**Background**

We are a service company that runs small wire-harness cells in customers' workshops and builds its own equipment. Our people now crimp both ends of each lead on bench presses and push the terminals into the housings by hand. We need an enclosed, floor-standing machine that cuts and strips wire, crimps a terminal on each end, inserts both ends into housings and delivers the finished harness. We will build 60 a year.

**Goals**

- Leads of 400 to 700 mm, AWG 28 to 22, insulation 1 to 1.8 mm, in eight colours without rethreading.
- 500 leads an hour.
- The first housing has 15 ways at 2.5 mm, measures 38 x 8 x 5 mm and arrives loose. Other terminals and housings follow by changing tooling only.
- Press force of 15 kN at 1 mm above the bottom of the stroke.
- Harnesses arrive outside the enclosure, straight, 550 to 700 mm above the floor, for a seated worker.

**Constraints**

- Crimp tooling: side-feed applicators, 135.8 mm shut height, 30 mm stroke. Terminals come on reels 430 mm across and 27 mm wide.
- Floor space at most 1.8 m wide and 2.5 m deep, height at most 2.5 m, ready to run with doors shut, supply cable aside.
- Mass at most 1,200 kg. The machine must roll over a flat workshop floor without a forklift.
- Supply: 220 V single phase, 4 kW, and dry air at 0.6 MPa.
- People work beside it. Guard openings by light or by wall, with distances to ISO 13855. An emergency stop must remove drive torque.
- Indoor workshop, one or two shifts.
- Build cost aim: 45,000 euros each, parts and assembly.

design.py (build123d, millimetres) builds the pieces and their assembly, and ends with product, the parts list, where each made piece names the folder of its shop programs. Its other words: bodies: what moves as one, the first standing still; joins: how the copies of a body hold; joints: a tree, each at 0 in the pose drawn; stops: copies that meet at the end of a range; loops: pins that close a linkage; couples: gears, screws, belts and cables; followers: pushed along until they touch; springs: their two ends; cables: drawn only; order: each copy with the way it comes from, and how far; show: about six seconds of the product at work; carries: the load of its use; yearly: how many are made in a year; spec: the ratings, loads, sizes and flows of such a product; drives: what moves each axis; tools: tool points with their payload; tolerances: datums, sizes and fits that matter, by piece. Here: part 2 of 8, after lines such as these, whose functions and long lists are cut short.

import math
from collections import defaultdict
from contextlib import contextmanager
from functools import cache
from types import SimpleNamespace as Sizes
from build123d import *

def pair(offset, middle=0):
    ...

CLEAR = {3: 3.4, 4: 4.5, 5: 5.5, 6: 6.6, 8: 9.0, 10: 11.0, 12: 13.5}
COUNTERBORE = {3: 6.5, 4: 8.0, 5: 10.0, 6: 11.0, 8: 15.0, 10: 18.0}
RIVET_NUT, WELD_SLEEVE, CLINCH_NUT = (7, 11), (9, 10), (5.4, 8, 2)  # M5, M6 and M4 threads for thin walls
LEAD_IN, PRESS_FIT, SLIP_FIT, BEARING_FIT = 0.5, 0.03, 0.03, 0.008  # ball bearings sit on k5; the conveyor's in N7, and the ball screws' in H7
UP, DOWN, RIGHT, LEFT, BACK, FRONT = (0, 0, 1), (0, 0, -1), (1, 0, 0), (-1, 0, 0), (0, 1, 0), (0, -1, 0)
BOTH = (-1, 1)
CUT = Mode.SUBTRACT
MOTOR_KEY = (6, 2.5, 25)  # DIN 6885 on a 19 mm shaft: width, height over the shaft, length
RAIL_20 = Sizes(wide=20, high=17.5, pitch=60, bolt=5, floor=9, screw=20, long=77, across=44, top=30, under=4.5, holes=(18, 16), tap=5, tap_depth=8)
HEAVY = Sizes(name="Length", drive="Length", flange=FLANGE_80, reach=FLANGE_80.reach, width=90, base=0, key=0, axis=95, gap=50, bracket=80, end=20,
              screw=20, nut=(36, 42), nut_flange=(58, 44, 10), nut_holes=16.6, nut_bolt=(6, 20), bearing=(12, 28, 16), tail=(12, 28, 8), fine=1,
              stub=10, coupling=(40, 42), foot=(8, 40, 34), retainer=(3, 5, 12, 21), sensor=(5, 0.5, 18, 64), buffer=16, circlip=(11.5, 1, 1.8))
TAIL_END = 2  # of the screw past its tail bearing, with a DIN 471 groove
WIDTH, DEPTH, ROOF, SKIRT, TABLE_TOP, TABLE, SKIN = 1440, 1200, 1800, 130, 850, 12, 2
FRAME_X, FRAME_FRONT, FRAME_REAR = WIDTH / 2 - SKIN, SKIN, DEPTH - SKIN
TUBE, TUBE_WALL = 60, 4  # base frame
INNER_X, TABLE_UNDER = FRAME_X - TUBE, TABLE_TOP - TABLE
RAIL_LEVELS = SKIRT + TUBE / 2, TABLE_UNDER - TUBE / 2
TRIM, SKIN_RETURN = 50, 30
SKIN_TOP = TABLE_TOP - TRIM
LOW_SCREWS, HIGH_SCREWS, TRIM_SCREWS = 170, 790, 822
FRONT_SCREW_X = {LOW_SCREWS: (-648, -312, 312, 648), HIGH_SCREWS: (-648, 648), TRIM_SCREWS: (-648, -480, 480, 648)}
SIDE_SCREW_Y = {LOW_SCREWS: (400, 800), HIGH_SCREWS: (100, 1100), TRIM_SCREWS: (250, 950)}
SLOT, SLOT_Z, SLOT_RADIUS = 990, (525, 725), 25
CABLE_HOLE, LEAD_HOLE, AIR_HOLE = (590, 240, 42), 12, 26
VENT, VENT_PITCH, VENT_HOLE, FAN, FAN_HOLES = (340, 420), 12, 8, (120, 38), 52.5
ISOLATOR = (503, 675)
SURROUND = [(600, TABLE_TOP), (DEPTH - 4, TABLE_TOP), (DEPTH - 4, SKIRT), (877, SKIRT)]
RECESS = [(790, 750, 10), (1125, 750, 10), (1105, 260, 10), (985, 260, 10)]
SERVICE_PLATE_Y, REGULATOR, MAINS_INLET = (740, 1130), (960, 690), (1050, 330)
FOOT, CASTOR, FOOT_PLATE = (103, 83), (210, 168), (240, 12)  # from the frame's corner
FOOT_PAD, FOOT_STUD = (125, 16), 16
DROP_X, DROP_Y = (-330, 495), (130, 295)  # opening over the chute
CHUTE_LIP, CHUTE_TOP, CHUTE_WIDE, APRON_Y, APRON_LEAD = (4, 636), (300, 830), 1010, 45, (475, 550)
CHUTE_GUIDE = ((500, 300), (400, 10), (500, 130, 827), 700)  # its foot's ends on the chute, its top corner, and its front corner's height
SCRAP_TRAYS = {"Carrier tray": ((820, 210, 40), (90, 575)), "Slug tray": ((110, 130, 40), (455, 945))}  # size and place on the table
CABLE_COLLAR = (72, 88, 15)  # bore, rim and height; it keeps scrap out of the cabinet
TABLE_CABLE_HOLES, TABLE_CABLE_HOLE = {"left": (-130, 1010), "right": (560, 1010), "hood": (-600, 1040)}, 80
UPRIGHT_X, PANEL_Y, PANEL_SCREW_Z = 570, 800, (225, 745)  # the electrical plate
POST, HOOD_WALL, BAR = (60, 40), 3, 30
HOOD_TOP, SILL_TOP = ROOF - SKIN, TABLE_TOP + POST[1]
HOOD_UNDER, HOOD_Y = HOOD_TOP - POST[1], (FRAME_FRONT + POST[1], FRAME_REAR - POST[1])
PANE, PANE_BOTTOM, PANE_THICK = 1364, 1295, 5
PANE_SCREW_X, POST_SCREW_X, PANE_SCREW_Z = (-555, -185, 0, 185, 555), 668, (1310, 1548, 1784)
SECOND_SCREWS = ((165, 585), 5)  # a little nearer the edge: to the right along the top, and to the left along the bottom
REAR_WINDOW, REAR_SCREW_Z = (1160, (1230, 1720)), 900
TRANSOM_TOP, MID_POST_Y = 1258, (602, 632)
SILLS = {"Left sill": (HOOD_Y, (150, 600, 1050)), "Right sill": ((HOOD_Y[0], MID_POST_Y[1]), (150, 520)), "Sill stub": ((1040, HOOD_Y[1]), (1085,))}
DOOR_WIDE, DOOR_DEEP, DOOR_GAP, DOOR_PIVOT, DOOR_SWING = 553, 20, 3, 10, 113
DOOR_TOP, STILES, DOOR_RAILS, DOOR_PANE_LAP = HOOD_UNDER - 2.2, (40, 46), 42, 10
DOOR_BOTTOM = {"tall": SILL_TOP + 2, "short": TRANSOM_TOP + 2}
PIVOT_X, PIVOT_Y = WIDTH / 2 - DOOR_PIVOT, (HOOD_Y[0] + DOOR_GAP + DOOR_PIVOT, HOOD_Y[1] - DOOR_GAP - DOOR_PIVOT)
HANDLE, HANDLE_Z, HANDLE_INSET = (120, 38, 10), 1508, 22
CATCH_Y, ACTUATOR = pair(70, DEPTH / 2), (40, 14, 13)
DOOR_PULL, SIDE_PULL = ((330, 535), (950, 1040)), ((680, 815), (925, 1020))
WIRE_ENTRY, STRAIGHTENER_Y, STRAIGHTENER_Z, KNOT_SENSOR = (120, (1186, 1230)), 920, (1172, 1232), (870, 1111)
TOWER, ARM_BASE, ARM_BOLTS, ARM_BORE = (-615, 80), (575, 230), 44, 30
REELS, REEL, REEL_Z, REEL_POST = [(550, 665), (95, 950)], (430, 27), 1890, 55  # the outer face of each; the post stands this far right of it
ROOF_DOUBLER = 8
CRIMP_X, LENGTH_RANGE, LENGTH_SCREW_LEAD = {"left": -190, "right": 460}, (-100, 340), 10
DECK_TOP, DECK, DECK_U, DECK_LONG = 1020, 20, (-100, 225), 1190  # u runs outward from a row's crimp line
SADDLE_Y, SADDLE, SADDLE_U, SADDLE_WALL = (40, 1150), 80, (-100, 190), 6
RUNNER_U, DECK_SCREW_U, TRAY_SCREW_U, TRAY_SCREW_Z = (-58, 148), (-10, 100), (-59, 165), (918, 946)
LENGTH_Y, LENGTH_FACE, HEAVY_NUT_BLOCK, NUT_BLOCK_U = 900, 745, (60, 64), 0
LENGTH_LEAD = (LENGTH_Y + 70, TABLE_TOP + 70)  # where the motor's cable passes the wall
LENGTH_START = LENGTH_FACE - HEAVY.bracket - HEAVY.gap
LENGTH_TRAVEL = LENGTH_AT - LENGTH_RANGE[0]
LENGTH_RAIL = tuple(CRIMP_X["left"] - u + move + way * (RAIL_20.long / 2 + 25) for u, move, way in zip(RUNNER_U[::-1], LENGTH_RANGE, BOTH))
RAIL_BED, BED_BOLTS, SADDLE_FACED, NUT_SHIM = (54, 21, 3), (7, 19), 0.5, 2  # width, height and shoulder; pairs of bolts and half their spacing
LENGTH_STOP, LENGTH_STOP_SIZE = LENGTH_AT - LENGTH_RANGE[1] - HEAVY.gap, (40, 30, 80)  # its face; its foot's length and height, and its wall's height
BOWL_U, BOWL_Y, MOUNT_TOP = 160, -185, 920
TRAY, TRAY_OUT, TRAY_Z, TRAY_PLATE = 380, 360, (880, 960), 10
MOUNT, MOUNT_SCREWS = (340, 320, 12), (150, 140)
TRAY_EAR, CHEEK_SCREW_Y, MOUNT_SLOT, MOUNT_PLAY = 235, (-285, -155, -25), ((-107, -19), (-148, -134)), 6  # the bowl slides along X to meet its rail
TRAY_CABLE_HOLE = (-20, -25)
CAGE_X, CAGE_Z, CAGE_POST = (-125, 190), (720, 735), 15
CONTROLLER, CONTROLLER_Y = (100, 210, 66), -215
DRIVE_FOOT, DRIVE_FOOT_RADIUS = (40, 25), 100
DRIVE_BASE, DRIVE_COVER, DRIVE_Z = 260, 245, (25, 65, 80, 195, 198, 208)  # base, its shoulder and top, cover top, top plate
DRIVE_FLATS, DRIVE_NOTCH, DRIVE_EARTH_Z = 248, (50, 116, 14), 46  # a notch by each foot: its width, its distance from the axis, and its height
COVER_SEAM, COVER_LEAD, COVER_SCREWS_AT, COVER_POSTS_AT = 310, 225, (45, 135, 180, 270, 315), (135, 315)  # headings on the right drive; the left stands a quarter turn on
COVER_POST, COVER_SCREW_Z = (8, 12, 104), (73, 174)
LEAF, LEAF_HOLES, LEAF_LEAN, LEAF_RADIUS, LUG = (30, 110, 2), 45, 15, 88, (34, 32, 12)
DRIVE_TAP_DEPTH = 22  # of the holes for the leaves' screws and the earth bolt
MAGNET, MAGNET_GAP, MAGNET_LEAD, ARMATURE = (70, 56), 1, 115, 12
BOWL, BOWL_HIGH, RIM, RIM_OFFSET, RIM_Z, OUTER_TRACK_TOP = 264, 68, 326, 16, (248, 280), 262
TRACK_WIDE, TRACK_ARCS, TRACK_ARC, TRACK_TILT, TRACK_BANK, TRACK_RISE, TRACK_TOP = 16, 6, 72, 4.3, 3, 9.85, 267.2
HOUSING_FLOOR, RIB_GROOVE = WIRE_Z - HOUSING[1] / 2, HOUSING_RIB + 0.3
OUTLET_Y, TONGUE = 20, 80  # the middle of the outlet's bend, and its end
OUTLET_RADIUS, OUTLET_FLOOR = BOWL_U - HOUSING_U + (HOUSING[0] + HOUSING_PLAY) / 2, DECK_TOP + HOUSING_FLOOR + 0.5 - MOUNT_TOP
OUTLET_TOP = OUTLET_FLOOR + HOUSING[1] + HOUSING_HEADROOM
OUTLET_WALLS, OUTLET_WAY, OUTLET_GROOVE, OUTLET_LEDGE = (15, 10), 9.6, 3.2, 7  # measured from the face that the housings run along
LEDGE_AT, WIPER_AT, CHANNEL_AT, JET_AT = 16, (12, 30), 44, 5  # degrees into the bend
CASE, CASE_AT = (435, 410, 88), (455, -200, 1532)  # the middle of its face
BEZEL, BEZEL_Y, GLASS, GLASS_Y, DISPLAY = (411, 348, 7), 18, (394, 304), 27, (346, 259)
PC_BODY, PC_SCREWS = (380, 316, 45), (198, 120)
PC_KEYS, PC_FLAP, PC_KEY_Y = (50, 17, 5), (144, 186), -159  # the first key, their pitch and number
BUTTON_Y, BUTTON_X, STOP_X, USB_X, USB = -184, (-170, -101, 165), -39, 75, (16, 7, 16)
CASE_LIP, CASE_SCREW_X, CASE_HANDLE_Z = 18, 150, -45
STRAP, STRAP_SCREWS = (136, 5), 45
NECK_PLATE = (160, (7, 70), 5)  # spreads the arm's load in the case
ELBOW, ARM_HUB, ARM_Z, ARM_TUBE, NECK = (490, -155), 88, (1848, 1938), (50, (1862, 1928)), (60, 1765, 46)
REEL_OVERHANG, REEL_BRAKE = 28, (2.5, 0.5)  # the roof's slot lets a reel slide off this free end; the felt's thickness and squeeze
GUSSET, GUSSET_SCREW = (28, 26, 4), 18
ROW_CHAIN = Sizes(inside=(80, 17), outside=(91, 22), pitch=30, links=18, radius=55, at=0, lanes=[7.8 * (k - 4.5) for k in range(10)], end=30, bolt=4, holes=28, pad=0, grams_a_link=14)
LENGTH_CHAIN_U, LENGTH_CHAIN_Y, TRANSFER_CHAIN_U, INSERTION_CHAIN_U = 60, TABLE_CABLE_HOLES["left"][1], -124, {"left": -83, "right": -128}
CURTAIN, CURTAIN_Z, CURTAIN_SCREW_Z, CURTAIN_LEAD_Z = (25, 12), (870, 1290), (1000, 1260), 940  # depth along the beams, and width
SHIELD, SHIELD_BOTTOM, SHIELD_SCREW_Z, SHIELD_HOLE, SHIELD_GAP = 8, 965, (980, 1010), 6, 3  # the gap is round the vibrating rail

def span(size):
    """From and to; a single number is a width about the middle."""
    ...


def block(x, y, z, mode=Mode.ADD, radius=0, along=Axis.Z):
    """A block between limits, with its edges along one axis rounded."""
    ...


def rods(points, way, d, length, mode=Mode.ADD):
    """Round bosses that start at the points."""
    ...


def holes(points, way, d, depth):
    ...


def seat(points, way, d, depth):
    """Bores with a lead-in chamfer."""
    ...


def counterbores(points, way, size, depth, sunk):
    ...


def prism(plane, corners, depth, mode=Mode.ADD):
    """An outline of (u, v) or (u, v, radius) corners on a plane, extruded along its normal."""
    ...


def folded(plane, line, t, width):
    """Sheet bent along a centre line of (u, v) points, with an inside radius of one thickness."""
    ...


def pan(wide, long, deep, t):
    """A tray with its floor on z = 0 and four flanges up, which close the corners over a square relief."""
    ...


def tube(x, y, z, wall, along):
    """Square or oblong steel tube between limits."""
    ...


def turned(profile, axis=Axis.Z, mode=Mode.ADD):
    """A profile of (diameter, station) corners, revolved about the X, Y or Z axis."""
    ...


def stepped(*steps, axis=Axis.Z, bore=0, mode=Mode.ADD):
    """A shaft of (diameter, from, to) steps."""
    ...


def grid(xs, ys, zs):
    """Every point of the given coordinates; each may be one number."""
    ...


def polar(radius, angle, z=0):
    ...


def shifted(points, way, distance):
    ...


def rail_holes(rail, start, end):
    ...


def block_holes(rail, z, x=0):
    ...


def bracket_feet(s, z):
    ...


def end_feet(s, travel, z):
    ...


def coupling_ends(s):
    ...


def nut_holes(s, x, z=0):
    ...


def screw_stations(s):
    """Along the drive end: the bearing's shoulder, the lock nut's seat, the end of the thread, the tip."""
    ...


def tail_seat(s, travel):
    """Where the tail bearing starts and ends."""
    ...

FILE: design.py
def make_ball_screw(s, travel):
    (shoulder, _, thread, tip), (tail, clip) = screw_stations(s), tail_seat(s, travel)
    land = clip + s.circlip[1] + 0.1
    with BuildPart() as screw:
        stepped((s.stub, tip, thread), (s.bearing[0], thread, shoulder), (s.screw, shoulder, tail), (s.tail[0] + BEARING_FIT, tail, clip),
                (s.circlip[0], clip, land), (s.tail[0] - SLIP_FIT, land, clip + TAIL_END), axis=Axis.X)
    return screw.part


def make_circlip(s):
    """As it sits in its groove."""
    groove, thick, band = s.circlip
    with BuildPart() as circlip:
        stepped((groove + 2 * band, 0, thick), bore=groove)
        block((0, groove), band, (0, thick), CUT)
    return circlip.part


def make_coupling(s):
    """Clamps the screw's stub on its +X side, and the motor's shaft on the other."""
    (d, long), tip = s.coupling, screw_stations(s)[3]
    with BuildPart() as coupling:
        stepped((d, *coupling_ends(s)), axis=Axis.X, bore=s.stub)
        holes([(tip - 0.5, 0, 0)], LEFT, s.flange.shaft, long)
        if s is HEAVY:
            block((tip - long, tip - 0.5), MOTOR_KEY[0], (0, s.flange.shaft / 2 + MOTOR_KEY[1] + 0.3), CUT)
    return coupling.part


def buffer_length(s):
    return s.gap - (s.rail.long if s is not HEAVY else HEAVY_NUT_BLOCK[0]) / 2


def make_buffer(s):
    with BuildPart() as buffer:
        turned([(0, 0), (s.buffer, 0), (0.8 * s.buffer, buffer_length(s)), (0, buffer_length(s))])
    return buffer.part


# ======== Base ========

def make_insert(thread, d, long):
    """A rivet nut or a weld sleeve; it lies flush under z = 0."""
    with BuildPart() as insert:
        stepped((d, -long, 0), bore=thread)
    return insert.part


def make_clinch_nut():
    """Pressed in from behind a sheet whose face lies at z = 0."""
    hole, d, high = CLINCH_NUT
    with BuildPart() as nut:
        stepped((d, -SKIN - high, -SKIN), (hole + PRESS_FIT, -SKIN, 0), bore=4)
    return nut.part


def make_base_leg():
    with BuildPart() as leg:
        tube(TUBE, TUBE, (0, TABLE_UNDER - SKIRT), TUBE_WALL, Axis.Z)
        holes([(TUBE / 2, 0, LOW_SCREWS - SKIRT)], LEFT, 4, TUBE_WALL)
    return leg.part


def make_base_rail(length, screws, middle, level):
    """A tube along X, tapped in its front wall for the skins."""
    with BuildPart() as rail:
        tube(length, TUBE, TUBE, TUBE_WALL, Axis.X)
        holes([(s - middle, -TUBE / 2, z - level) for z, row in screws.items() if abs(z - level) < TUBE / 2 for s in row], BACK, 4, TUBE_WALL)
    return rail.part


def make_long_rail(level):
    return make_base_rail(2 * INNER_X, FRONT_SCREW_X, 0, RAIL_LEVELS[level])


def make_side_rail(level):
    return make_base_rail(FRAME_REAR - FRAME_FRONT - 2 * TUBE, SIDE_SCREW_Y, DEPTH / 2, RAIL_LEVELS[level])


def make_upright():
    floor = SKIRT + TUBE + SKIN
    with BuildPart() as upright:
        tube(TUBE, TUBE, (0, TABLE_UNDER - floor), TUBE_WALL, Axis.Z)
        holes(grid(0, TUBE / 2, [z - floor for z in PANEL_SCREW_Z]), FRONT, WELD_SLEEVE[0], TUBE_WALL)
    return upright.part


def make_base_floor():
    long = FRAME_REAR - FRAME_FRONT
    with BuildPart() as floor:
        block(2 * INNER_X - 4, long - TUBE, (0, SKIN))
        block(2 * INNER_X + TUBE - 2, long - 2 * TUBE - 4, (0, SKIN))
        block((INNER_X - 8, FRAME_X), (SERVICE_PLATE_Y[0] - DEPTH / 2 - 5, long), (0, SKIN), CUT)
    return floor.part


def make_foot_plate():
    side, thick = FOOT_PLATE
    with BuildPart() as plate:
        prism(Plane.XY, [(10, 10, 5), (side, 10, 5), (side, side - 40, 20), (10, side - 40, 5)], thick)
        holes([(*FOOT, 0)], UP, FOOT_STUD + 1.5, thick)
        holes([(*CASTOR, 0)], UP, 12, thick)
    return plate.part


def make_foot_pad():
    with BuildPart() as pad:
        stepped((FOOT_PAD[0], 0, FOOT_PAD[1]))
        fillet(pad.edges().filter_by(GeomType.CIRCLE), 3)
    return pad.part


def make_foot_disc():
    d, z = FOOT_PAD
    with BuildPart() as disc:
        turned([(0, z), (d - 10, z), (d - 10, z + 8), (50, z + 20), (0, z + 20)])
    return disc.part


def make_foot_stud():
    z = FOOT_PAD[1] + 20
    with BuildPart() as stud:
        stepped((FOOT_STUD, z, SKIRT + 25))
        with BuildSketch(Plane.XY.offset(z)):
            RegularPolygon(15, 6)
        extrude(amount=22)
    return stud.part


def make_castor_fork(wheel, wide, high, trail, stem, thread):
    """The seat lies at z = 0; the wheel trails along -Y."""
    axle, cheek = wheel / 2 - high, wide / 2 + 1
    with BuildPart() as fork:
        rods([(0, 0, 0)], UP, stem, thread)
        rods([(0, 0, 0)], DOWN, 0.7 * wheel, 10)
        block(2 * cheek + 8, (-trail - 0.2 * wheel, 0.45 * wheel), (wheel - high + 2, -10), radius=4)
        for side in BOTH:
            outline = [(0.45 * wheel, wheel - high + 2), (0.45 * wheel, axle + 0.2 * wheel, 6), (-trail - 0.2 * wheel, axle - 0.3 * wheel, 6), (-trail - 0.2 * wheel, wheel - high + 2)]
            prism(Plane.YZ.offset(side * (cheek + 2) - 2), outline, 4)
        rods([(-cheek, -trail, axle)], RIGHT, 8, 2 * cheek)
    return fork.part


def make_castor_wheel(wheel, wide, high, trail, *_):
    with BuildPart() as tyre:
        rods([(-wide / 2, -trail, wheel / 2 - high)], RIGHT, wheel, wide)
        fillet(tyre.edges().filter_by(GeomType.CIRCLE), 4)
        holes([(-wide / 2, -trail, wheel / 2 - high)], RIGHT, 8.1, wide)
    return tyre.part


def length_points(points):
    """Points of the length drive as they lie on the table."""
    return [(LENGTH_START - x, LENGTH_Y - y, 0) for x, y, _ in points]


def sill_screws(z):
    return [((-1 if name == "Left sill" else 1) * (FRAME_X - POST[0] / 2), y, z) for name, (_, ys) in SILLS.items() for y in ys]


def saddle_screws(z):
    return grid([CRIMP_X["right"] + u for u in RUNNER_U], SADDLE_Y, z)


def make_table():
    with BuildPart() as table:
        block(2 * FRAME_X, (FRAME_FRONT, FRAME_REAR), (0, TABLE), radius=6)
        block(DROP_X, DROP_Y, (0, TABLE), CUT, radius=20)
        holes([(*p, 0) for p in TABLE_CABLE_HOLES.values()], UP, TABLE_CABLE_HOLE, TABLE)
        holes([p for y in SADDLE_Y for p in bed_bolts(y, 0)], UP, 6, TABLE)
        holes(length_points(bracket_feet(HEAVY, 0) + end_feet(HEAVY, LENGTH_TRAVEL, 0) + length_stop_screws(LENGTH_STOP, 0)), UP, 8, TABLE)
        holes(sill_screws(0) + saddle_screws(0), UP, 8, TABLE)
        holes(grid(CRIMP_X["left"] - LENGTH_CHAIN_U, pair(ROW_CHAIN.holes, LENGTH_CHAIN_Y), 0), UP, ROW_CHAIN.bolt, TABLE)
    return table.part


def make_service_plate():
    """Closes the recess for air and mains; drawn as (y, z) of the cabinet."""
    with BuildPart() as plate:
        block(SERVICE_PLATE_Y, (SKIRT + TUBE / 2, TABLE_UNDER - TUBE / 2), (0, SKIN))
        holes(grid(pair(20, REGULATOR[0]), REGULATOR[1] + 35, 0), UP, CLINCH_NUT[0], SKIN)
        holes([(*MAINS_INLET, 0)], UP, 20.5, SKIN)
        holes([(REGULATOR[0] + 70, REGULATOR[1], 0)], UP, AIR_HOLE, SKIN)
    return plate.part


def make_chute():
    with BuildPart() as chute:
        folded(Plane.YZ, [CHUTE_LIP, (CHUTE_TOP[0], CHUTE_TOP[1] - 25), CHUTE_TOP], SKIN, CHUTE_WIDE)
    return chute.part


def make_chute_cheek():
    under, rail_y = TABLE_UNDER - TUBE - 2, FRAME_FRONT + TUBE + 4
    with BuildPart() as cheek:
        prism(Plane.XY, [(FRAME_FRONT + 1, SLOT_Z[0] - 15), (APRON_Y + 20, SLOT_Z[0] - 15), (CHUTE_TOP[0] + 15, CHUTE_TOP[1] - 50), (CHUTE_TOP[0] + 15, TABLE_UNDER),
                         (rail_y, TABLE_UNDER), (rail_y, under), (FRAME_FRONT + 1, under)], SKIN)
    return cheek.part


def chute_guide_corners():
    """A facet that leans from the right edge of the drop down on to the chute, and steers a lead's end in over the belt."""
    *feet, top, front = CHUTE_GUIDE
    slope = (CHUTE_TOP[1] - 25 - CHUTE_LIP[1]) / (CHUTE_TOP[0] - CHUTE_LIP[0])
    rear, foot = (Vector(x, y - 4 * (k == 0), CHUTE_LIP[1] + slope * (y - 4 * (k == 0) - CHUTE_LIP[0]) + SKIN / 2 * math.hypot(1, slope) + 0.02) for k, (x, y) in enumerate(feet))
    plane = Plane(foot, x_dir=rear - foot, z_dir=(foot - rear).cross(Vector(top) - rear))
    lean = -plane.z_dir.Z / plane.z_dir.X
    return plane, [tuple(plane.to_local_coords(p))[:2] for p in (foot, rear, Vector(top), foot + Vector(lean, 0, 1) * (front - foot.Z))]


def make_chute_guide():
    with BuildPart() as guide:
        prism(Plane.XY, chute_guide_corners()[1], SKIN)
    return guide.part


def make_tray(name):
    with BuildPart() as tray:
        pan(*SCRAP_TRAYS[name][0], SKIN)
    return tray.part


def make_cable_collar():
    bore, rim, high = CABLE_COLLAR
    with BuildPart() as collar:
        stepped((TABLE_CABLE_HOLE + 1.2, -TABLE - 2, -TABLE), (TABLE_CABLE_HOLE, -TABLE, 0), (rim, 0, high), bore=bore)
    return collar.part


def make_chute_apron():
    with BuildPart() as apron:
        folded(Plane.YZ, [(FRAME_FRONT + 2, SLOT_Z[0] - 8), (APRON_Y, SLOT_Z[0] - 8), (APRON_Y, CHUTE_LIP[1] + 10)], SKIN, CHUTE_WIDE)
        holes([(APRON_LEAD[0], APRON_Y - SKIN / 2, APRON_LEAD[1])], BACK, 20.5, SKIN)
    return apron.part


def make_end_panel(front):
    """The front and the rear skin, drawn as (x, z) of the cabinet."""
    with BuildPart() as panel:
        block(WIDTH - 2 * SKIN_RETURN - 2, (SKIRT, SKIN_TOP), (0, SKIN))
        holes([(x, z, 0) for z in (LOW_SCREWS, HIGH_SCREWS) for x in FRONT_SCREW_X[z]], UP, CLEAR[4], SKIN)
        if front:
            block(SLOT, SLOT_Z, (0, SKIN), CUT, radius=SLOT_RADIUS)
            holes([(*CABLE_HOLE[:2], 0)], UP, CABLE_HOLE[2], SKIN)
        else:
            for x, z, _ in grid(pair(400), range(260, 400, 16), 0):  # air outlets
                block(pair(100, x), pair(3, z), (0, SKIN), CUT, radius=2)
    return panel.part


def make_front_trim():
    with BuildPart() as trim:
        block(WIDTH - 2 * SKIN_RETURN - 2, (SKIN_TOP, TABLE_TOP), (0, SKIN))
        holes(grid(FRONT_SCREW_X[TRIM_SCREWS], TRIM_SCREWS, 0), UP, CLEAR[4], SKIN)
    return trim.part


def side_screws(levels, x):
    legs = pair(DEPTH / 2 - FRAME_FRONT - TUBE / 2, DEPTH / 2)
    return [(x, y, z) for z in levels for y in SIDE_SCREW_Y[z] + (legs if z == LOW_SCREWS else ())]


def side_wrap(z, levels):
    """A skin for the right side, returned round both corners."""
    x, y = WIDTH / 2 - SKIN / 2, (SKIN / 2, DEPTH - SKIN / 2)
    folded(Plane.XY, [(WIDTH / 2 - SKIN_RETURN, y[0]), (x, y[0]), (x, y[1]), (WIDTH / 2 - SKIN_RETURN, y[1])], SKIN, z)
    holes(side_screws(levels, FRAME_X), RIGHT, CLEAR[4], SKIN)


def make_side_trim():
    with BuildPart() as trim:
        side_wrap((SKIN_TOP, TABLE_TOP), [TRIM_SCREWS])
    return trim.part


def fan_screws(x):
    return grid(x, pair(FAN_HOLES, VENT[0]), pair(FAN_HOLES, VENT[1]))


def make_side_panel(right):
    vents = [(FRAME_X, VENT[0] + (i + k % 2 / 2 - 0.25) * VENT_PITCH, VENT[1] + k * VENT_PITCH) for i in range(-4, 5) for k in range(-3, 4)]
    with BuildPart() as panel:
        side_wrap((SKIRT, SKIN_TOP), [LOW_SCREWS, HIGH_SCREWS])
        if right:
            holes(vents, RIGHT, VENT_HOLE, SKIN)
            holes(fan_screws(FRAME_X), RIGHT, CLEAR[4], SKIN)
            holes([(FRAME_X, *ISOLATOR)], RIGHT, 22.3, SKIN)
            prism(Plane.YZ.offset(FRAME_X), RECESS, SKIN, CUT)
    return panel.part


def surround_screws(x):
    return [p for p in side_screws(SIDE_SCREW_Y, x) if p[1] > 900]


def make_surround():
    with BuildPart() as plate:
        prism(Plane.XY, SURROUND, SKIN)
        prism(Plane.XY, RECESS, SKIN, CUT)
        holes([(y, z, 0) for _, y, z in surround_screws(0)], UP, CLEAR[4], SKIN)
    return plate.part


def make_fan():
    side, deep = FAN
    with BuildPart() as fan:
        block(side, side, (-deep, 0), radius=6)
        stepped((side - 6, 4 - deep, 0), bore=45, mode=CUT)
        for angle in (45, 135, 225, 315):
            holes([polar(39, angle, -deep)], UP, 32, 4)
        holes(grid(pair(FAN_HOLES), pair(FAN_HOLES), 0), DOWN, 4, 12)
    return fan.part


def make_panel_head(neck, d, high, deep):
    """Buttons, switches, glands and plugs: a head before the panel at z = 0, and a neck through it."""
    with BuildPart() as head:
        turned([(0, -deep), (neck, -deep), (neck, 0), (d, 0), (d, 0.4 * high), (0.75 * d, 0.4 * high), (0.7 * d, high), (0, high)])
    return head.part


def make_panel_nut(neck, d, deep):
    with BuildPart() as nut:
        stepped((d, -SKIN - deep, -SKIN), bore=neck)
    return nut.part


def make_gland(thread, cord):
    with BuildPart() as gland:
        stepped((thread, -12, 0), (thread + 6, 0, thread + 2), bore=cord + 0.2)
    return gland.part


def make_grommet(d, bore):
    with BuildPart() as grommet:
        stepped((d + 1.2, -SKIN - 2, -SKIN), (d, -SKIN, 0), (d + 4, 0, 2), bore=bore)
    return grommet.part


def make_regulator():
    """Filter, regulator, gauge and dump valve on one bracket, which lies at z = 0."""
    with BuildPart() as unit:
        block(56, (-20, 45), (0, 3))
        block(80, 40, (3, 45), radius=4)
        rods([(-18, -20, 24)], FRONT, 34, 75)
        rods([(0, 20, 28)], BACK, 28, 34)
        rods([(0, 0, 45)], UP, 36, 12)
        holes(grid(pair(20), 35, 0), UP, CLEAR[4], 3)
    return unit.part


# ======== Hood ========

def make_hood_post():
    x = POST_SCREW_X - (FRAME_X - POST[0] / 2)
    with BuildPart() as post:
        tube(*POST, (0, HOOD_TOP - TABLE_TOP), HOOD_WALL, Axis.Z)
        holes(grid(x, -POST[1] / 2, [z - TABLE_TOP for z in (REAR_SCREW_Z, *PANE_SCREW_Z)]), BACK, RIVET_NUT[0], POST[1])
        holes(grid(-POST[0] / 2, POST[1] / 2 - CURTAIN[1] - GUSSET_SCREW, [z - TABLE_TOP for z in CURTAIN_SCREW_Z]), RIGHT, RIVET_NUT[0], HOOD_WALL)
    return post.part


def pivot_hole(y, z):
    return PIVOT_X - (FRAME_X - POST[0] / 2), y, z


def make_roof_side_rail():
    with BuildPart() as rail:
        tube(POST[0], HOOD_Y[1] - HOOD_Y[0], (0, POST[1]), HOOD_WALL, Axis.Y)
        holes([pivot_hole(y - DEPTH / 2, 0) for y in PIVOT_Y], UP, *WELD_SLEEVE)
        holes([(0, y - DEPTH / 2 + step, 0) for y in CATCH_Y for step in pair(14)], UP, 3, HOOD_WALL)
    return rail.part


def second_screws(way, z):
    return grid([way * x for x in SECOND_SCREWS[0]], z + way * SECOND_SCREWS[1], 0)


def make_cross_bar(side, level):
    """The bars along the front and rear, drilled for the panes' rivet nuts; level is the holes' height over the bar's middle."""
    with BuildPart() as bar:
        tube(2 * INNER_X, side, side, HOOD_WALL, Axis.X)
        holes([(x, -side / 2, z) for x, z, _ in grid(PANE_SCREW_X, level, 0) + second_screws(1 if level else -1, level)], BACK, RIVET_NUT[0], HOOD_WALL)
    return bar.part


def make_mullion():
    bottom = PANE_SCREW_Z[0] + BAR / 2
    with BuildPart() as bar:
        tube(BAR, BAR, (0, HOOD_UNDER - bottom), HOOD_WALL, Axis.Z)
        holes([(0, -BAR / 2, PANE_SCREW_Z[1] - bottom)], BACK, RIVET_NUT[0], HOOD_WALL)
    return bar.part


def make_sill(name):
    ends, screws = SILLS[name]
    with BuildPart() as sill:
        tube(POST[0], ends, (0, POST[1]), HOOD_WALL, Axis.Y)
        holes(grid(0, screws, 0), UP, CLEAR[8], HOOD_WALL)
        holes(grid(0, screws, POST[1]), DOWN, COUNTERBORE[8], HOOD_WALL)
        if name != "Sill stub":
            holes([pivot_hole(y, POST[1]) for y in PIVOT_Y if y < ends[1]], DOWN, *WELD_SLEEVE)
    return sill.part


def make_mid_post():
    with BuildPart() as post:
        tube(BAR, BAR, (0, TRANSOM_TOP - SILL_TOP), HOOD_WALL, Axis.Z)
    return post.part


def make_transom():
    with BuildPart() as bar:
        tube(BAR, (MID_POST_Y[1], HOOD_Y[1]), (-BAR, 0), HOOD_WALL, Axis.Y)
        holes([(PIVOT_X - FRAME_X + BAR / 2, PIVOT_Y[1], 0)], DOWN, *WELD_SLEEVE)
        holes([(x, y, z - TRANSOM_TOP) for x, y, z in straightener_screws(-BAR / 2)[1::2]], RIGHT, CLEAR[5], BAR)
    return bar.part


def make_roof_beam():
    with BuildPart() as beam:
        tube(POST[1], HOOD_Y, (0, POST[1]), HOOD_WALL, Axis.Y)
    return beam.part


def arm_bolts(z):
    return grid(pair(ARM_BOLTS, ARM_BASE[0]), pair(ARM_BOLTS, ARM_BASE[1]), z)


def make_roof():
    with BuildPart() as roof:
        block(2 * FRAME_X, (FRAME_FRONT, FRAME_REAR), (0, SKIN), radius=4)
        holes([(*TOWER, 0)], UP, 22.5, SKIN)
        holes([(*ARM_BASE, 0)], UP, ARM_BORE, SKIN)
        holes(arm_bolts(0), UP, CLEAR[8], SKIN)
        for x, y in REELS:
            block((x - 2 * REEL[1] - REEL_OVERHANG - 12, x + 10), pair(REEL[0] / 2 - 5, y), (0, SKIN), CUT, radius=8)
            holes(grid(x + REEL_POST, pair(14, y), 0), UP, CLEAR[8], SKIN)
    return roof.part


def make_roof_doubler():
    with BuildPart() as plate:
        block((ARM_BASE[0] - 110, INNER_X - 5), (HOOD_Y[0] + 5, ARM_BASE[1] + 110), (0, ROOF_DOUBLER), radius=8)
        holes([(*ARM_BASE, 0)], UP, ARM_BORE, ROOF_DOUBLER)
        holes(arm_bolts(0), UP, 8, ROOF_DOUBLER)
    return plate.part


def straightener_screws(x):
    return grid(x, pair(18, STRAIGHTENER_Y), [z + 6 for z in STRAIGHTENER_Z])


def make_entry_panel():
    """The fixed wall under the short door, drawn as (y, z) of the cabinet."""
    with BuildPart() as panel:
        block((MID_POST_Y[0] + 4, HOOD_Y[1] + 30), (TABLE_TOP + 2, TRANSOM_TOP - 2), (0, SKIN))
        block(pair(HEAVY.width / 2 + 3, LENGTH_Y), (TABLE_TOP - 10, TABLE_TOP + HEAVY.axis + HEAVY.width / 2 + 3), (0, SKIN), CUT, radius=3)
        block(pair(WIRE_ENTRY[0] / 2, STRAIGHTENER_Y + 20), (WIRE_ENTRY[1][0], WIRE_ENTRY[1][1] - 3), (0, SKIN), CUT, radius=5)
        block(*SIDE_PULL, (0, SKIN), CUT, radius=8)
        holes([(y, z, 0) for _, y, z in straightener_screws(0)], UP, CLEAR[5], SKIN)
        holes(grid(pair(12, KNOT_SENSOR[0]), KNOT_SENSOR[1], 0), UP, CLEAR[4], SKIN)
        holes([(KNOT_SENSOR[0], KNOT_SENSOR[1] - 14, 0), (*LENGTH_LEAD, 0)], UP, LEAD_HOLE, SKIN)
    return panel.part


def pane_screws(rear):
    low, middle, high = PANE_SCREW_Z
    top, posts = grid(PANE_SCREW_X, high, 0) + second_screws(1, high), grid(pair(POST_SCREW_X), PANE_SCREW_Z, 0)
    return top + posts + (grid(pair(POST_SCREW_X), REAR_SCREW_Z, 0) if rear else grid(PANE_SCREW_X, low, 0) + second_screws(-1, low) + [(0, middle, 0)])


def make_front_pane():
    with BuildPart() as pane:
        block(PANE, (PANE_BOTTOM, HOOD_TOP), (0, PANE_THICK), radius=3)
        holes(pane_screws(False), UP, 6.5, PANE_THICK)
    return pane.part


def make_rear_wall():
    with BuildPart() as wall:
        block(PANE, (TABLE_TOP + 1, HOOD_TOP), (0, SKIN), radius=3)
        block(*REAR_WINDOW, (0, SKIN), CUT, radius=8)
        holes(pane_screws(True), UP, CLEAR[5], SKIN)
    return wall.part


def make_rear_pane():
    wide, (low, high) = REAR_WINDOW
    with BuildPart() as pane:
        block(wide + 30, (low - 15, high + 15), (0, 3), radius=5)
    return pane.part

def door_middle(size):
    return (DOOR_TOP + DOOR_BOTTOM[size]) / 2


def door_window(size, hand, lap=0):
    """Seen from inside, with the pivot on the -X side for hand 1."""
    return (hand * (STILES[0] - lap - DOOR_WIDE / 2), hand * (DOOR_WIDE / 2 - STILES[1] + lap)), DOOR_TOP - DOOR_BOTTOM[size] - 2 * DOOR_RAILS + 2 * lap


def handle_screws(size, hand, z):
    return grid(hand * (DOOR_WIDE / 2 - HANDLE_INSET), pair(HANDLE[0] / 2, HANDLE_Z - door_middle(size)), z)


def actuator_place(size, hand):
    """Under the door's top flange, flush with its edge and facing the switch."""
    return hand * (PIVOT_Y[1] + DOOR_PIVOT - DOOR_WIDE / 2 - CATCH_Y[1]), (DOOR_TOP - DOOR_BOTTOM[size]) / 2 - SKIN, DOOR_DEEP - ACTUATOR[2] / 2


def actuator_screws(size, hand):
    x, y, z = actuator_place(size, hand)
    return grid(pair(14, x), y + SKIN, z)


def make_door_actuator():
    wide, high, deep = ACTUATOR
    with BuildPart() as actuator:
        block(wide, (-high, 0), deep)
        holes(grid(pair(14), 0, 0), FRONT, 3, 8)
    return actuator.part


def make_door(size, hand):
    high = DOOR_TOP - DOOR_BOTTOM[size]
    with BuildPart() as door:
        pan(DOOR_WIDE, high, DOOR_DEEP, SKIN)
        block(*door_window(size, hand), (0, SKIN), CUT, radius=4)
        holes(handle_screws(size, hand, 0), UP, CLEAR[5], SKIN)
        holes([(hand * (DOOR_PIVOT - DOOR_WIDE / 2), -high / 2, DOOR_PIVOT)], BACK, 8.3, high)
        holes(actuator_screws(size, hand), FRONT, CLEAR[3], SKIN)
    return door.part


def make_door_pane(size, pull=False):
    (x0, x1), high = door_window(size, 1, DOOR_PANE_LAP)
    with BuildPart() as pane:
        block(x1 - x0, high, (0, 3), radius=4)
        if pull:
            middle = HOOD_Y[0] + DOOR_GAP + DOOR_WIDE / 2 + (x0 + x1) / 2
            block(tuple(middle - y for y in DOOR_PULL[0]), tuple(z - door_middle(size) for z in DOOR_PULL[1]), (0, 3), CUT, radius=8)
    return pane.part


def make_pull(opening, wall):
    """A snap-in recessed pull; its rim lies on z = 0."""
    wide, high = (b - a for a, b in opening)
    with BuildPart() as pull:
        block(wide + 10, high + 10, (0, 2), radius=10)
        block(wide - 0.4, high - 0.4, (-14, 0), radius=8)
        block(wide - 40, high + 1, (-wall - 2, -wall))
        block(wide - 4, high - 4, (-12, 2), CUT, radius=6)
    return pull.part


def make_handle():
    """A bow handle along Y, standing on z = 0."""
    long, high, d = HANDLE
    with BuildPart() as handle:
        with BuildLine(Plane.YZ) as bow:
            FilletPolyline((-long / 2, 0), (-long / 2, high - d / 2), (long / 2, high - d / 2), (long / 2, 0), radius=12)
        with BuildSketch(), Locations((0, -long / 2)):
            Circle(d / 2)
        sweep(path=bow.line)
        holes(grid(0, pair(long / 2), 0), UP, 5, 12)
    return handle.part


def make_door_switch():
    """A coded safety switch with a holding magnet; it hangs from z = 0 and the door shuts on its +X face."""
    reach = WIDTH / 2 - DOOR_DEEP - (FRAME_X - POST[0] / 2)
    with BuildPart() as switch:
        block((-10, reach), 40, (-14, 0))
        holes(grid(0, pair(14), 0), DOWN, CLEAR[3], 14)
    return switch.part


# ======== Lead length axis ========

def bed_bolts(y, z):
    (start, end), (count, half) = LENGTH_RAIL, BED_BOLTS
    return grid([start + 25 + k * (end - start - 50) / (count - 1) for k in range(count)], pair(half, y), z)


def make_rail_bed():
    """A milled seat with a datum shoulder. The two beds are shimmed level and parallel on the welded table before their bolts are tightened."""
    wide, high, shoulder = RAIL_BED
    with BuildPart() as bed:
        block(LENGTH_RAIL, wide, (0, high))
        block(LENGTH_RAIL, (RAIL_20.wide / 2, wide / 2), (high, high + shoulder))
        holes(grid(rail_holes(RAIL_20, *LENGTH_RAIL), 0, high), DOWN, RAIL_20.bolt, high)
        counterbores(bed_bolts(0, high + shoulder), DOWN, 6, high + shoulder, high + shoulder - 9)
    return bed.part


def make_saddle(high, moving):
    """Carries a deck. The holes in its top let a key reach the screws in its floor; X runs outward. A moving one is faced on both sides."""
    floor = [p for u in RUNNER_U for p in block_holes(RAIL_20, -high, u)] if moving else grid(RUNNER_U, 0, -high)
    with BuildPart() as saddle:
        tube(SADDLE_U, SADDLE, (-high - SADDLE_FACED * moving, SADDLE_FACED * moving), SADDLE_WALL, Axis.X)
        block(SADDLE_U, SADDLE, (-high, 0), Mode.INTERSECT)
        holes(floor, UP, CLEAR[5 if moving else 8], SADDLE_WALL)
        holes(shifted(floor, UP, high), DOWN, 11 if moving else 15, SADDLE_WALL)
        holes(grid(DECK_SCREW_U, pair(20), 0), DOWN, 6, SADDLE_WALL)
        holes(grid(TRAY_SCREW_U, SADDLE / 2 * (1 if moving else -1), [z - DECK_TOP + DECK for z in TRAY_SCREW_Z]), FRONT if moving else BACK, 6, SADDLE_WALL)
        holes(grid(TRAY_SCREW_U, SADDLE / 2 * (1 if moving else -1), SHIELD_SCREW_Z[0] - DECK_TOP + DECK), FRONT if moving else BACK, 5, SADDLE_WALL)
    return saddle.part


def nut_block_screws(z):
    return grid(pair(18), pair(22), z)


def make_nut_block():
    (long, wide), top = HEAVY_NUT_BLOCK, DECK_TOP - DECK - TABLE_TOP - NUT_SHIM
    with BuildPart() as housing:
        block(long, wide, (HEAVY.axis - 42, top))
        seat([(long / 2, 0, HEAVY.axis)], LEFT, HEAVY.nut[0], long)
        holes(nut_holes(HEAVY, long / 2, HEAVY.axis), LEFT, HEAVY.nut_bolt[0], 15)
        holes(nut_block_screws(top), DOWN, 8, 22)
    return housing.part


def make_nut_shim():
    """Ground to suit at assembly, so that the nut runs at the height of its screw."""
    with BuildPart() as shim:
        block(*HEAVY_NUT_BLOCK, (0, NUT_SHIM), radius=2)
        holes(nut_block_screws(0), UP, CLEAR[8], NUT_SHIM)
    return shim.part


def length_stop_screws(x, z):
    return grid(x + LENGTH_STOP_SIZE[0] - 14, pair(HEAVY.foot[2]), z)


def make_length_stop():
    """Ends the travel toward the right row, under the screw; its face lies at x = 0, and takes a buffer and the limit sensor."""
    long, foot, high = LENGTH_STOP_SIZE
    with BuildPart() as stop:
        block((-HEAVY.end, long), HEAVY.width, (0, foot))
        block((-HEAVY.end, 0), HEAVY.width, (0, high))
        holes([(0, -HEAVY.sensor[2], HEAVY.sensor[3])], LEFT, HEAVY.sensor[0], HEAVY.end)
        holes(length_stop_screws(0, 0), UP, CLEAR[8], foot)
    return stop.part


# ======== Feeder brackets and bowl feeders ========

def cheek_screws(x, z=TRAY_Z[0] + TRAY_PLATE / 2):
    return grid(x, CHEEK_SCREW_Y, z)


def make_tray_cheek():
    low, high = TRAY_Z
    with BuildPart() as cheek:
        prism(Plane.XY, [(-TRAY_PLATE, low - 5), (-TRAY_PLATE, high), (25 - TRAY_OUT, high - 12, 20), (-TRAY_OUT, high - 30), (-TRAY_OUT, low - 5)], TRAY_PLATE)
        holes([(y, z, 0) for _, y, z in cheek_screws(0)], UP, CLEAR[5], TRAY_PLATE)
    return cheek.part


def make_tray_back():
    with BuildPart() as back:
        block((-TRAY_EAR, TRAY / 2), TRAY_Z, TRAY_PLATE)
        holes(grid([u - BOWL_U for u in TRAY_SCREW_U], TRAY_SCREW_Z, -TRAY_PLATE), UP, CLEAR[6], 2 * TRAY_PLATE)
    return back.part


def mount_screws(z):
    return grid(pair(MOUNT_SCREWS[0]), pair(MOUNT_SCREWS[1], BOWL_Y), z)


def controller_screws(z):
    return grid(CAGE_X[1] - CAGE_POST - 5 - CONTROLLER[0] / 2, pair(70, CONTROLLER_Y), z)


def make_tray_floor():
    with BuildPart() as floor:
        block(TRAY - 2 * TRAY_PLATE, (-TRAY_OUT, -TRAY_PLATE), TRAY_PLATE)
        holes(mount_screws(-TRAY_PLATE), UP, 8, 2 * TRAY_PLATE)
        holes(controller_screws(-TRAY_PLATE), UP, CLEAR[5], 2 * TRAY_PLATE)
        block(pair(12, TRAY_CABLE_HOLE[0]), (TRAY_CABLE_HOLE[1] - 12, 0), TRAY_PLATE, CUT, radius=8)
        for side in BOTH:
            holes(cheek_screws(side * (TRAY / 2 - TRAY_PLATE), 0), (-side, 0, 0), 5, 10)
    return floor.part


def make_cage_post():
    with BuildPart() as post:
        block(CAGE_POST, CAGE_POST, (0, TRAY_Z[0] - CAGE_Z[1]))
    return post.part


def make_cage_back():
    with BuildPart() as back:
        block(CAGE_X[1] - CAGE_X[0] - 22, (CAGE_Z[1] + 1, TRAY_Z[0] - 1), (0, SKIN))
    return back.part


def make_cage_shelf():
    with BuildPart() as shelf:
        pan(CAGE_X[1] - CAGE_X[0], TRAY_OUT - TRAY_PLATE, CAGE_Z[1] - CAGE_Z[0], 3)
        holes(grid(pair(controller_screws(0)[0][0] - sum(CAGE_X) / 2), pair(70, (-TRAY_OUT - TRAY_PLATE) / 2 - CONTROLLER_Y), 0), UP, CLEAR[5], 3)
    return shelf.part


def make_controller():
    """Its face looks along +X."""
    wide, long, high = CONTROLLER
    with BuildPart() as box:
        block(wide, long, high, radius=3, along=Axis.X)
        holes(grid(0, pair(70), -high / 2), UP, 5, 10)
    return box.part


def make_controller_face():
    wide, long, high = CONTROLLER
    with BuildPart() as face:
        block((wide / 2, wide / 2 + 2), 0.6 * long, high - 8)
        rods([(wide / 2, 0.18 * long, 0)], RIGHT, 18, 12)
    return face.part


def drive_feet(z):
    return [polar(DRIVE_FOOT_RADIUS, angle, z) for angle in (45, 135, 225, 315)]


def make_mount_plate():
    with BuildPart() as plate:
        block(*MOUNT[:2], (0, MOUNT[2]), radius=6)
        block(*MOUNT_SLOT, (0, MOUNT[2]), CUT, radius=6.5)
        holes(drive_feet(0), UP, CLEAR[8], MOUNT[2])
        with BuildSketch(), Locations(*grid(*map(pair, MOUNT_SCREWS), 0)):
            SlotCenterToCenter(MOUNT_PLAY, CLEAR[8])
        extrude(amount=MOUNT[2], mode=CUT)
    return plate.part


def make_drive_foot():
    d, high = DRIVE_FOOT
    with BuildPart() as foot:
        stepped((d, 0, high), (8, high, high + 12))
        holes([(0, 0, 0)], UP, 8, 10)
    return foot.part


def cover_screws(angles=COVER_SCREWS_AT, level=0):
    return [(polar(DRIVE_COVER / 2, angle, COVER_SCREW_Z[level]), polar(1, angle)) for angle in angles]


def drive_earth(out=0):
    return 0, -DRIVE_FLATS / 2 - out, DRIVE_EARTH_Z


def drive_clamp_holes(z):
    """They hold the base on the mill's table"""
    return grid(pair(30), pair(50), z)


def make_drive_base():
    (low, shoulder, top), (wide, inner, high) = DRIVE_Z[:3], DRIVE_NOTCH
    with BuildPart() as base:
        stepped((DRIVE_BASE, low, shoulder), (DRIVE_COVER - 2 * SKIN - 0.4, shoulder, top))
        block(DRIVE_FLATS, DRIVE_FLATS, (low, top), Mode.INTERSECT)
        for angle in (45, 135, 225, 315):
            prism(Plane((0, 0, low), x_dir=polar(1, angle), z_dir=UP), [(inner, -wide / 2, 8.5), (DRIVE_BASE, -wide / 2), (DRIVE_BASE, wide / 2), (inner, wide / 2, 8.5)], high, CUT)
        holes(drive_feet(low), UP, 8, 18)
        holes(drive_clamp_holes(low), UP, CLEAR[6], top - low)
        holes(grid(pair(MAGNET[0] / 2 + 8), 0, top), DOWN, 6, 18)
        holes([drive_earth()], BACK, 6, DRIVE_TAP_DEPTH)
        for point, way in cover_screws():
            holes([point], tuple(-Vector(way)), 4, 14)
    return base.part


def make_cover_post():
    """Stands on the base, and steadies the top of the cover; X runs outward."""
    thick, wide, high = COVER_POST
    with BuildPart() as post:
        block((-thick, 0), wide, (0, high))
        holes([(0, 0, COVER_SCREW_Z[1] - DRIVE_Z[2])], LEFT, 4, thick)
    return post.part


def make_drive_cover():
    with BuildPart() as cover:
        with BuildSketch(Plane.XY.offset(DRIVE_Z[1])):
            Circle(DRIVE_COVER / 2)
            Circle(DRIVE_COVER / 2 - SKIN, mode=CUT)
            Rectangle(DRIVE_COVER, 1, COVER_SEAM, align=(Align.MIN, Align.CENTER), mode=CUT)
        extrude(amount=DRIVE_Z[3] - DRIVE_Z[1])
        for point, way in cover_screws() + cover_screws(COVER_POSTS_AT, 1):
            holes(shifted([point], way, 1), tuple(-Vector(way)), CLEAR[4], 5)
        holes([polar(DRIVE_COVER / 2 + 1, COVER_LEAD, MAGNET_LEAD)], polar(-1, COVER_LEAD), LEAD_HOLE, 6)
    return cover.part


def leaf_place():
    """The lower hole of a leaf on the face of its lug, as (along, up) from the middle of the leaf."""
    lean = math.radians(LEAF_LEAN)
    return -LEAF_HOLES * math.sin(lean) - LEAF[2] / 2 * math.cos(lean), -LEAF_HOLES * math.cos(lean) + LEAF[2] / 2 * math.sin(lean)


def make_spring_lug():
    """Drawn about the middle of its leaf: X along the bowl's rim, Y up."""
    (x, y), (long, high, thick), slope = leaf_place(), LUG, math.tan(math.radians(LEAF_LEAN))
    foot = (DRIVE_Z[2] - DRIVE_Z[4]) / 2
    with BuildPart() as lug:
        prism(Plane.XY.offset(-thick / 2), [(x - long, foot), (x + (foot - y) * slope, foot), (x + (foot + high - y) * slope, foot + high), (x - long, foot + high)], thick)
        holes([(x, y, 0)], polar(1, 180 - LEAF_LEAN), 6, DRIVE_TAP_DEPTH)
    return lug.part


def make_leaf_spring():
    with BuildPart() as leaf:
        block(*LEAF, radius=3)
        holes(grid(0, pair(LEAF_HOLES), -LEAF[2]), UP, CLEAR[6], 2 * LEAF[2])
    return leaf.part


def make_magnet():
    long, wide = MAGNET
    with BuildPart() as magnet:
        block(long, wide, (0, DRIVE_Z[4] - ARMATURE - MAGNET_GAP - DRIVE_Z[2]), radius=4)
        block(long + 32, 30, (0, 6))
        holes(grid(pair(long / 2 + 8), 0, 0), UP, CLEAR[6], 6)
    return magnet.part


def make_armature():
    with BuildPart() as plate:
        block(*MAGNET, (0, ARMATURE), radius=4)
        holes([(0, 0, 0)], UP, 16, ARMATURE)
    return plate.part


def make_disc(d, thick, hole):
    with BuildPart() as disc:
        stepped((d, 0, thick), bore=hole)
    return disc.part


def make_hoop(inside, high, notch, sill):
    """Rolled strip with its seam on +X; about the seam it is cut down to a sill, over an angle."""
    with BuildPart() as hoop:
        for gap, top in ((0.4, sill), (notch, high)):
            with BuildSketch(Plane.XZ.rotated((0, 0, gap / 2))), Locations((inside / 2, 0)):
                Rectangle(SKIN, top, align=Align.MIN)
            revolve(axis=Axis.Z, revolution_arc=360 - gap)
    return hoop.part


def bowl_heading(side, heading):
    """A heading of the right bowl, whose housings climb clockwise; the left bowl is its mirror image."""
    return Rot(0, 0, 90 + side * (heading - 90))


def track_place(side, k):
    """Each arc rises along the wall and is banked toward it, and ends just above the start of the next."""
    left = TRACK_ARCS - 1 - k
    return Pos(0, 0, TRACK_TOP - left * TRACK_RISE) * bowl_heading(side, 270.4 + (left + 0.5) * (TRACK_ARC + 0.3)) * Rot(-side * TRACK_TILT, TRACK_BANK, 0)


def make_track():
    """One arc of the spiral."""
    outside = BOWL / 2 - SKIN - 0.15
    with BuildPart() as track:
        with BuildSketch(Plane.XZ.rotated((0, 0, -TRACK_ARC / 2))), Locations((outside - TRACK_WIDE, -SKIN / 2)):
            Rectangle(TRACK_WIDE, SKIN, align=Align.MIN)
        revolve(axis=Axis.Z, revolution_arc=TRACK_ARC)
    return track.part


def ramp_floor(side):
    """The top of the bowl's floor, as the first arc sees it."""
    return Plane(track_place(side, 0).inverse() * Pos(0, 0, DRIVE_Z[5] + SKIN))


def make_ramp(side):
    """The first arc, ground off underneath so that it runs out into the floor with no step."""
    with BuildPart() as ramp:
        add(make_track())
        split(bisect_by=ramp_floor(side), keep=Keep.TOP)
    return ramp.part


def make_outer_track():
    """Lies round the top of the bowl, and bears the outlet and the rim."""
    with BuildPart() as track:
        rods([(RIM_OFFSET, 0, -SKIN / 2)], UP, RIM, SKIN)
        holes([(0, 0, -SKIN / 2)], UP, BOWL + 0.2, SKIN)
    return track.part


def on_outlet(inward, angle):
    """A point of the right outlet: so far in from its running face, and so many degrees into its bend."""
    x, y, _ = polar(OUTLET_RADIUS - inward, 270 - angle)
    return x, y + OUTLET_Y


def outlet_band(outer, inner, z, start=0, mode=Mode.ADD):
    """A strip between two distances from the running face, round the bend from an angle, and straight on to the rail."""
    low, high = z
    with BuildSketch(Plane((0, OUTLET_Y, low), x_dir=LEFT, z_dir=BACK)) as section, Locations((OUTLET_RADIUS - inner, 0)):
        Rectangle(inner - outer, high - low, align=Align.MIN)
    revolve(section.sketch, Axis((0, OUTLET_Y, 0), UP), 90 - start, mode=mode)
    block((outer - OUTLET_RADIUS, inner - OUTLET_RADIUS), (OUTLET_Y, TONGUE), z, mode)


def wiper_screws(z):
    inward = -OUTLET_WALLS[1] / 2
    return [(*on_outlet(inward, angle), z) for angle in (WIPER_AT[0] + 4, 55)] + [(inward - OUTLET_RADIUS, TONGUE - 12, z)]


def make_outlet(side):
    """Takes the housings from the spiral's end. Its ledge drops those that lie across or abreast, and only one that has its rib in the groove
    lies low enough to pass the wiper; from there a closed channel leads over the wall to the rail."""
    (inner, outer), body, walls = OUTLET_WALLS, (OUTER_TRACK_TOP, OUTLET_FLOOR), (OUTER_TRACK_TOP, OUTLET_TOP)
    with BuildPart() as outlet:
        outlet_band(-outer, 0, walls)
        outlet_band(0, OUTLET_LEDGE, body)
        prism(Plane.XY.offset(body[0]), [on_outlet(*p) for p in ((TRACK_WIDE, 0), (4, 0), (4, LEDGE_AT), (OUTLET_LEDGE, LEDGE_AT))], body[1] - body[0])
        outlet_band(0, inner, body, CHANNEL_AT)
        outlet_band(OUTLET_WAY, inner, walls, CHANNEL_AT)
        prism(Plane.XY.offset(body[1]), [on_outlet(*p) for p in ((inner - 2, CHANNEL_AT - 0.2), (4, CHANNEL_AT - 0.2), (OUTLET_WAY - 0.5, CHANNEL_AT + 8))], 10, CUT)
        outlet_band(0, OUTLET_GROOVE, (OUTLET_FLOOR - RIB_GROOVE, OUTLET_FLOOR), mode=CUT)
        holes(wiper_screws(OUTLET_TOP), DOWN, 3, OUTLET_TOP - OUTER_TRACK_TOP)
        holes([(*on_outlet(-outer / 2, JET_AT), OUTLET_TOP)], DOWN, 5, OUTLET_TOP - OUTER_TRACK_TOP)
        if side < 0:
            mirror(about=Plane.YZ, mode=Mode.REPLACE)
    return outlet.part


def make_wiper():
    """Its slanted edge sweeps what stands too high back into the bowl; behind that it covers the channel."""
    (inner, outer), (start, end) = OUTLET_WALLS, WIPER_AT
    with BuildPart() as wiper:
        outlet_band(-outer, inner, span(SKIN), start)
        prism(Plane.XY.offset(-SKIN), [on_outlet(*p) for p in ((-1, start - 1), (inner + 3, end + 3), (inner + 20, start - 1))], 2 * SKIN, CUT)
        holes(wiper_screws(-SKIN), UP, CLEAR[3], 2 * SKIN)
    return wiper.part


def make_air_jet():
    """A banjo fitting with a throttle; its nozzle blows along +Y, and helps the rejects off the ledge."""
    with BuildPart() as jet:
        stepped((5, -5, 0), (9, 0, 12), (5, 12, 16))
        rods([(0, 0, 6)], FRONT, 8, 12)
        rods([(0, 0, 6)], BACK, 2, 8)
    return jet.part


# ======== Screen, arm, tower and reels ========

def case_screws(y, z):
    return grid(pair(CASE_SCREW_X), y, z)


def neck_screws(z):
    return grid(pair(16), pair(16), z)


def case_neck():
    """Where the neck meets the case's top, in the coordinates of the case, whose back lies on z = 0."""
    return ELBOW[0] - CASE_AT[0], CASE[1] / 2, CASE[2] + CASE_AT[1] + SKIN - ELBOW[1]


def strap_screws(z):
    return grid(pair(STRAP_SCREWS), pair(CASE[1] / 2 - 25), z)


def make_screen_case():
    wide, high, deep = CASE
    x, y, z = case_neck()
    with BuildPart() as case:
        pan(wide, high, deep, SKIN)
        holes(case_screws(-high / 2, deep - 10), BACK, CLEAR[4], high)
        holes([(x + u, y, z + v) for u, v, _ in neck_screws(0)], FRONT, CLEAR[5], SKIN)
        holes([(x, y, z)], FRONT, 24, SKIN)
        holes(grid(-wide / 2, pair(HANDLE[0] / 2), deep + CASE_HANDLE_Z), RIGHT, CLEAR[5], wide)
        holes(strap_screws(0), UP, CLEAR[5], SKIN)
    return case.part


def make_neck_plate():
    (wide, deep, thick), z = NECK_PLATE, case_neck()[2]
    with BuildPart() as plate:
        block(wide, (deep[0] - z, deep[1] - z), (0, thick), radius=5)
        holes(neck_screws(0), UP, CLEAR[5], thick)
        holes([(0, 0, 0)], UP, 24, thick)
    return plate.part


def make_screen_front():
    """Its face lies on z = 0 and its lips point up, so that it is seen from behind."""
    wide, high = (size - 2 * SKIN - 0.4 for size in CASE[:2])
    with BuildPart() as front:
        pan(wide, high, CASE_LIP, SKIN)
        block(PC_BODY[0] + 1, pair(PC_BODY[1] / 2 + 0.5, BEZEL_Y), (0, SKIN), CUT, radius=2)
        holes(grid(pair(PC_SCREWS[0]), pair(PC_SCREWS[1], BEZEL_Y), 0), UP, CLEAR[4], SKIN)
        holes(grid([-x for x in (*BUTTON_X, STOP_X)], BUTTON_Y, 0), UP, 19.2, SKIN)
        block(pair(USB[0] / 2, -USB_X), pair(USB[1] / 2, BUTTON_Y), (0, SKIN), CUT, radius=1)
        holes(case_screws(-high / 2, 12), BACK, CLINCH_NUT[0], high)
    return front.part


def make_pc_case():
    with BuildPart() as pc:
        block(*BEZEL[:2], (0, BEZEL[2]), radius=8)
        block(*PC_BODY[:2], (-PC_BODY[2], 0), radius=3)
        block(GLASS[0], pair(GLASS[1] / 2, GLASS_Y - BEZEL_Y), (BEZEL[2] - 1, BEZEL[2]), CUT)
        prism(Plane((0, PC_KEY_Y, BEZEL[2] - 0.5)), [(19, 11), (34, -11), (195, -11), (195, 11)], 0.5, CUT)
        first, pitch, count = PC_KEYS
        for k in range(count):
            block(pair(5.5, first + k * pitch), pair(5, PC_KEY_Y), pair(0.7, BEZEL[2]), radius=2)
        block(PC_FLAP, pair(8, PC_KEY_Y), pair(1.5, BEZEL[2]), radius=2)
        holes(grid(*map(pair, PC_SCREWS), 0), UP, 4, 5)
    return pc.part


def make_pc_glass(lit):
    with BuildPart() as glass:
        for (wide, high), mode in [(DISPLAY, Mode.ADD)] if lit else [(GLASS, Mode.ADD), (DISPLAY, CUT)]:
            block(wide, pair(high / 2, GLASS_Y - BEZEL_Y), (BEZEL[2] - 1, BEZEL[2]), mode)
    return glass.part


def make_stop_button():
    with BuildPart() as button:
        turned([(0, -40), (19, -40), (19, 0), (24, 0), (24, 4), (16, 4), (16, 14), (30, 16), (30, 22), (20, 26), (0, 27)])
    return button.part


def make_usb_socket():
    """Its mouth takes a type A plug, 12 x 4.5."""
    wide, high, deep = USB
    with BuildPart() as socket:
        block(wide, high, (-deep, 0), radius=1)
        block(wide + 4, high + 4, (0, 1.5), radius=2)
        block(wide + 1, high - 3, (-SKIN - 2, -SKIN))
        block(12.5, 5.1, (-8, 1.5), CUT)
    return socket.part
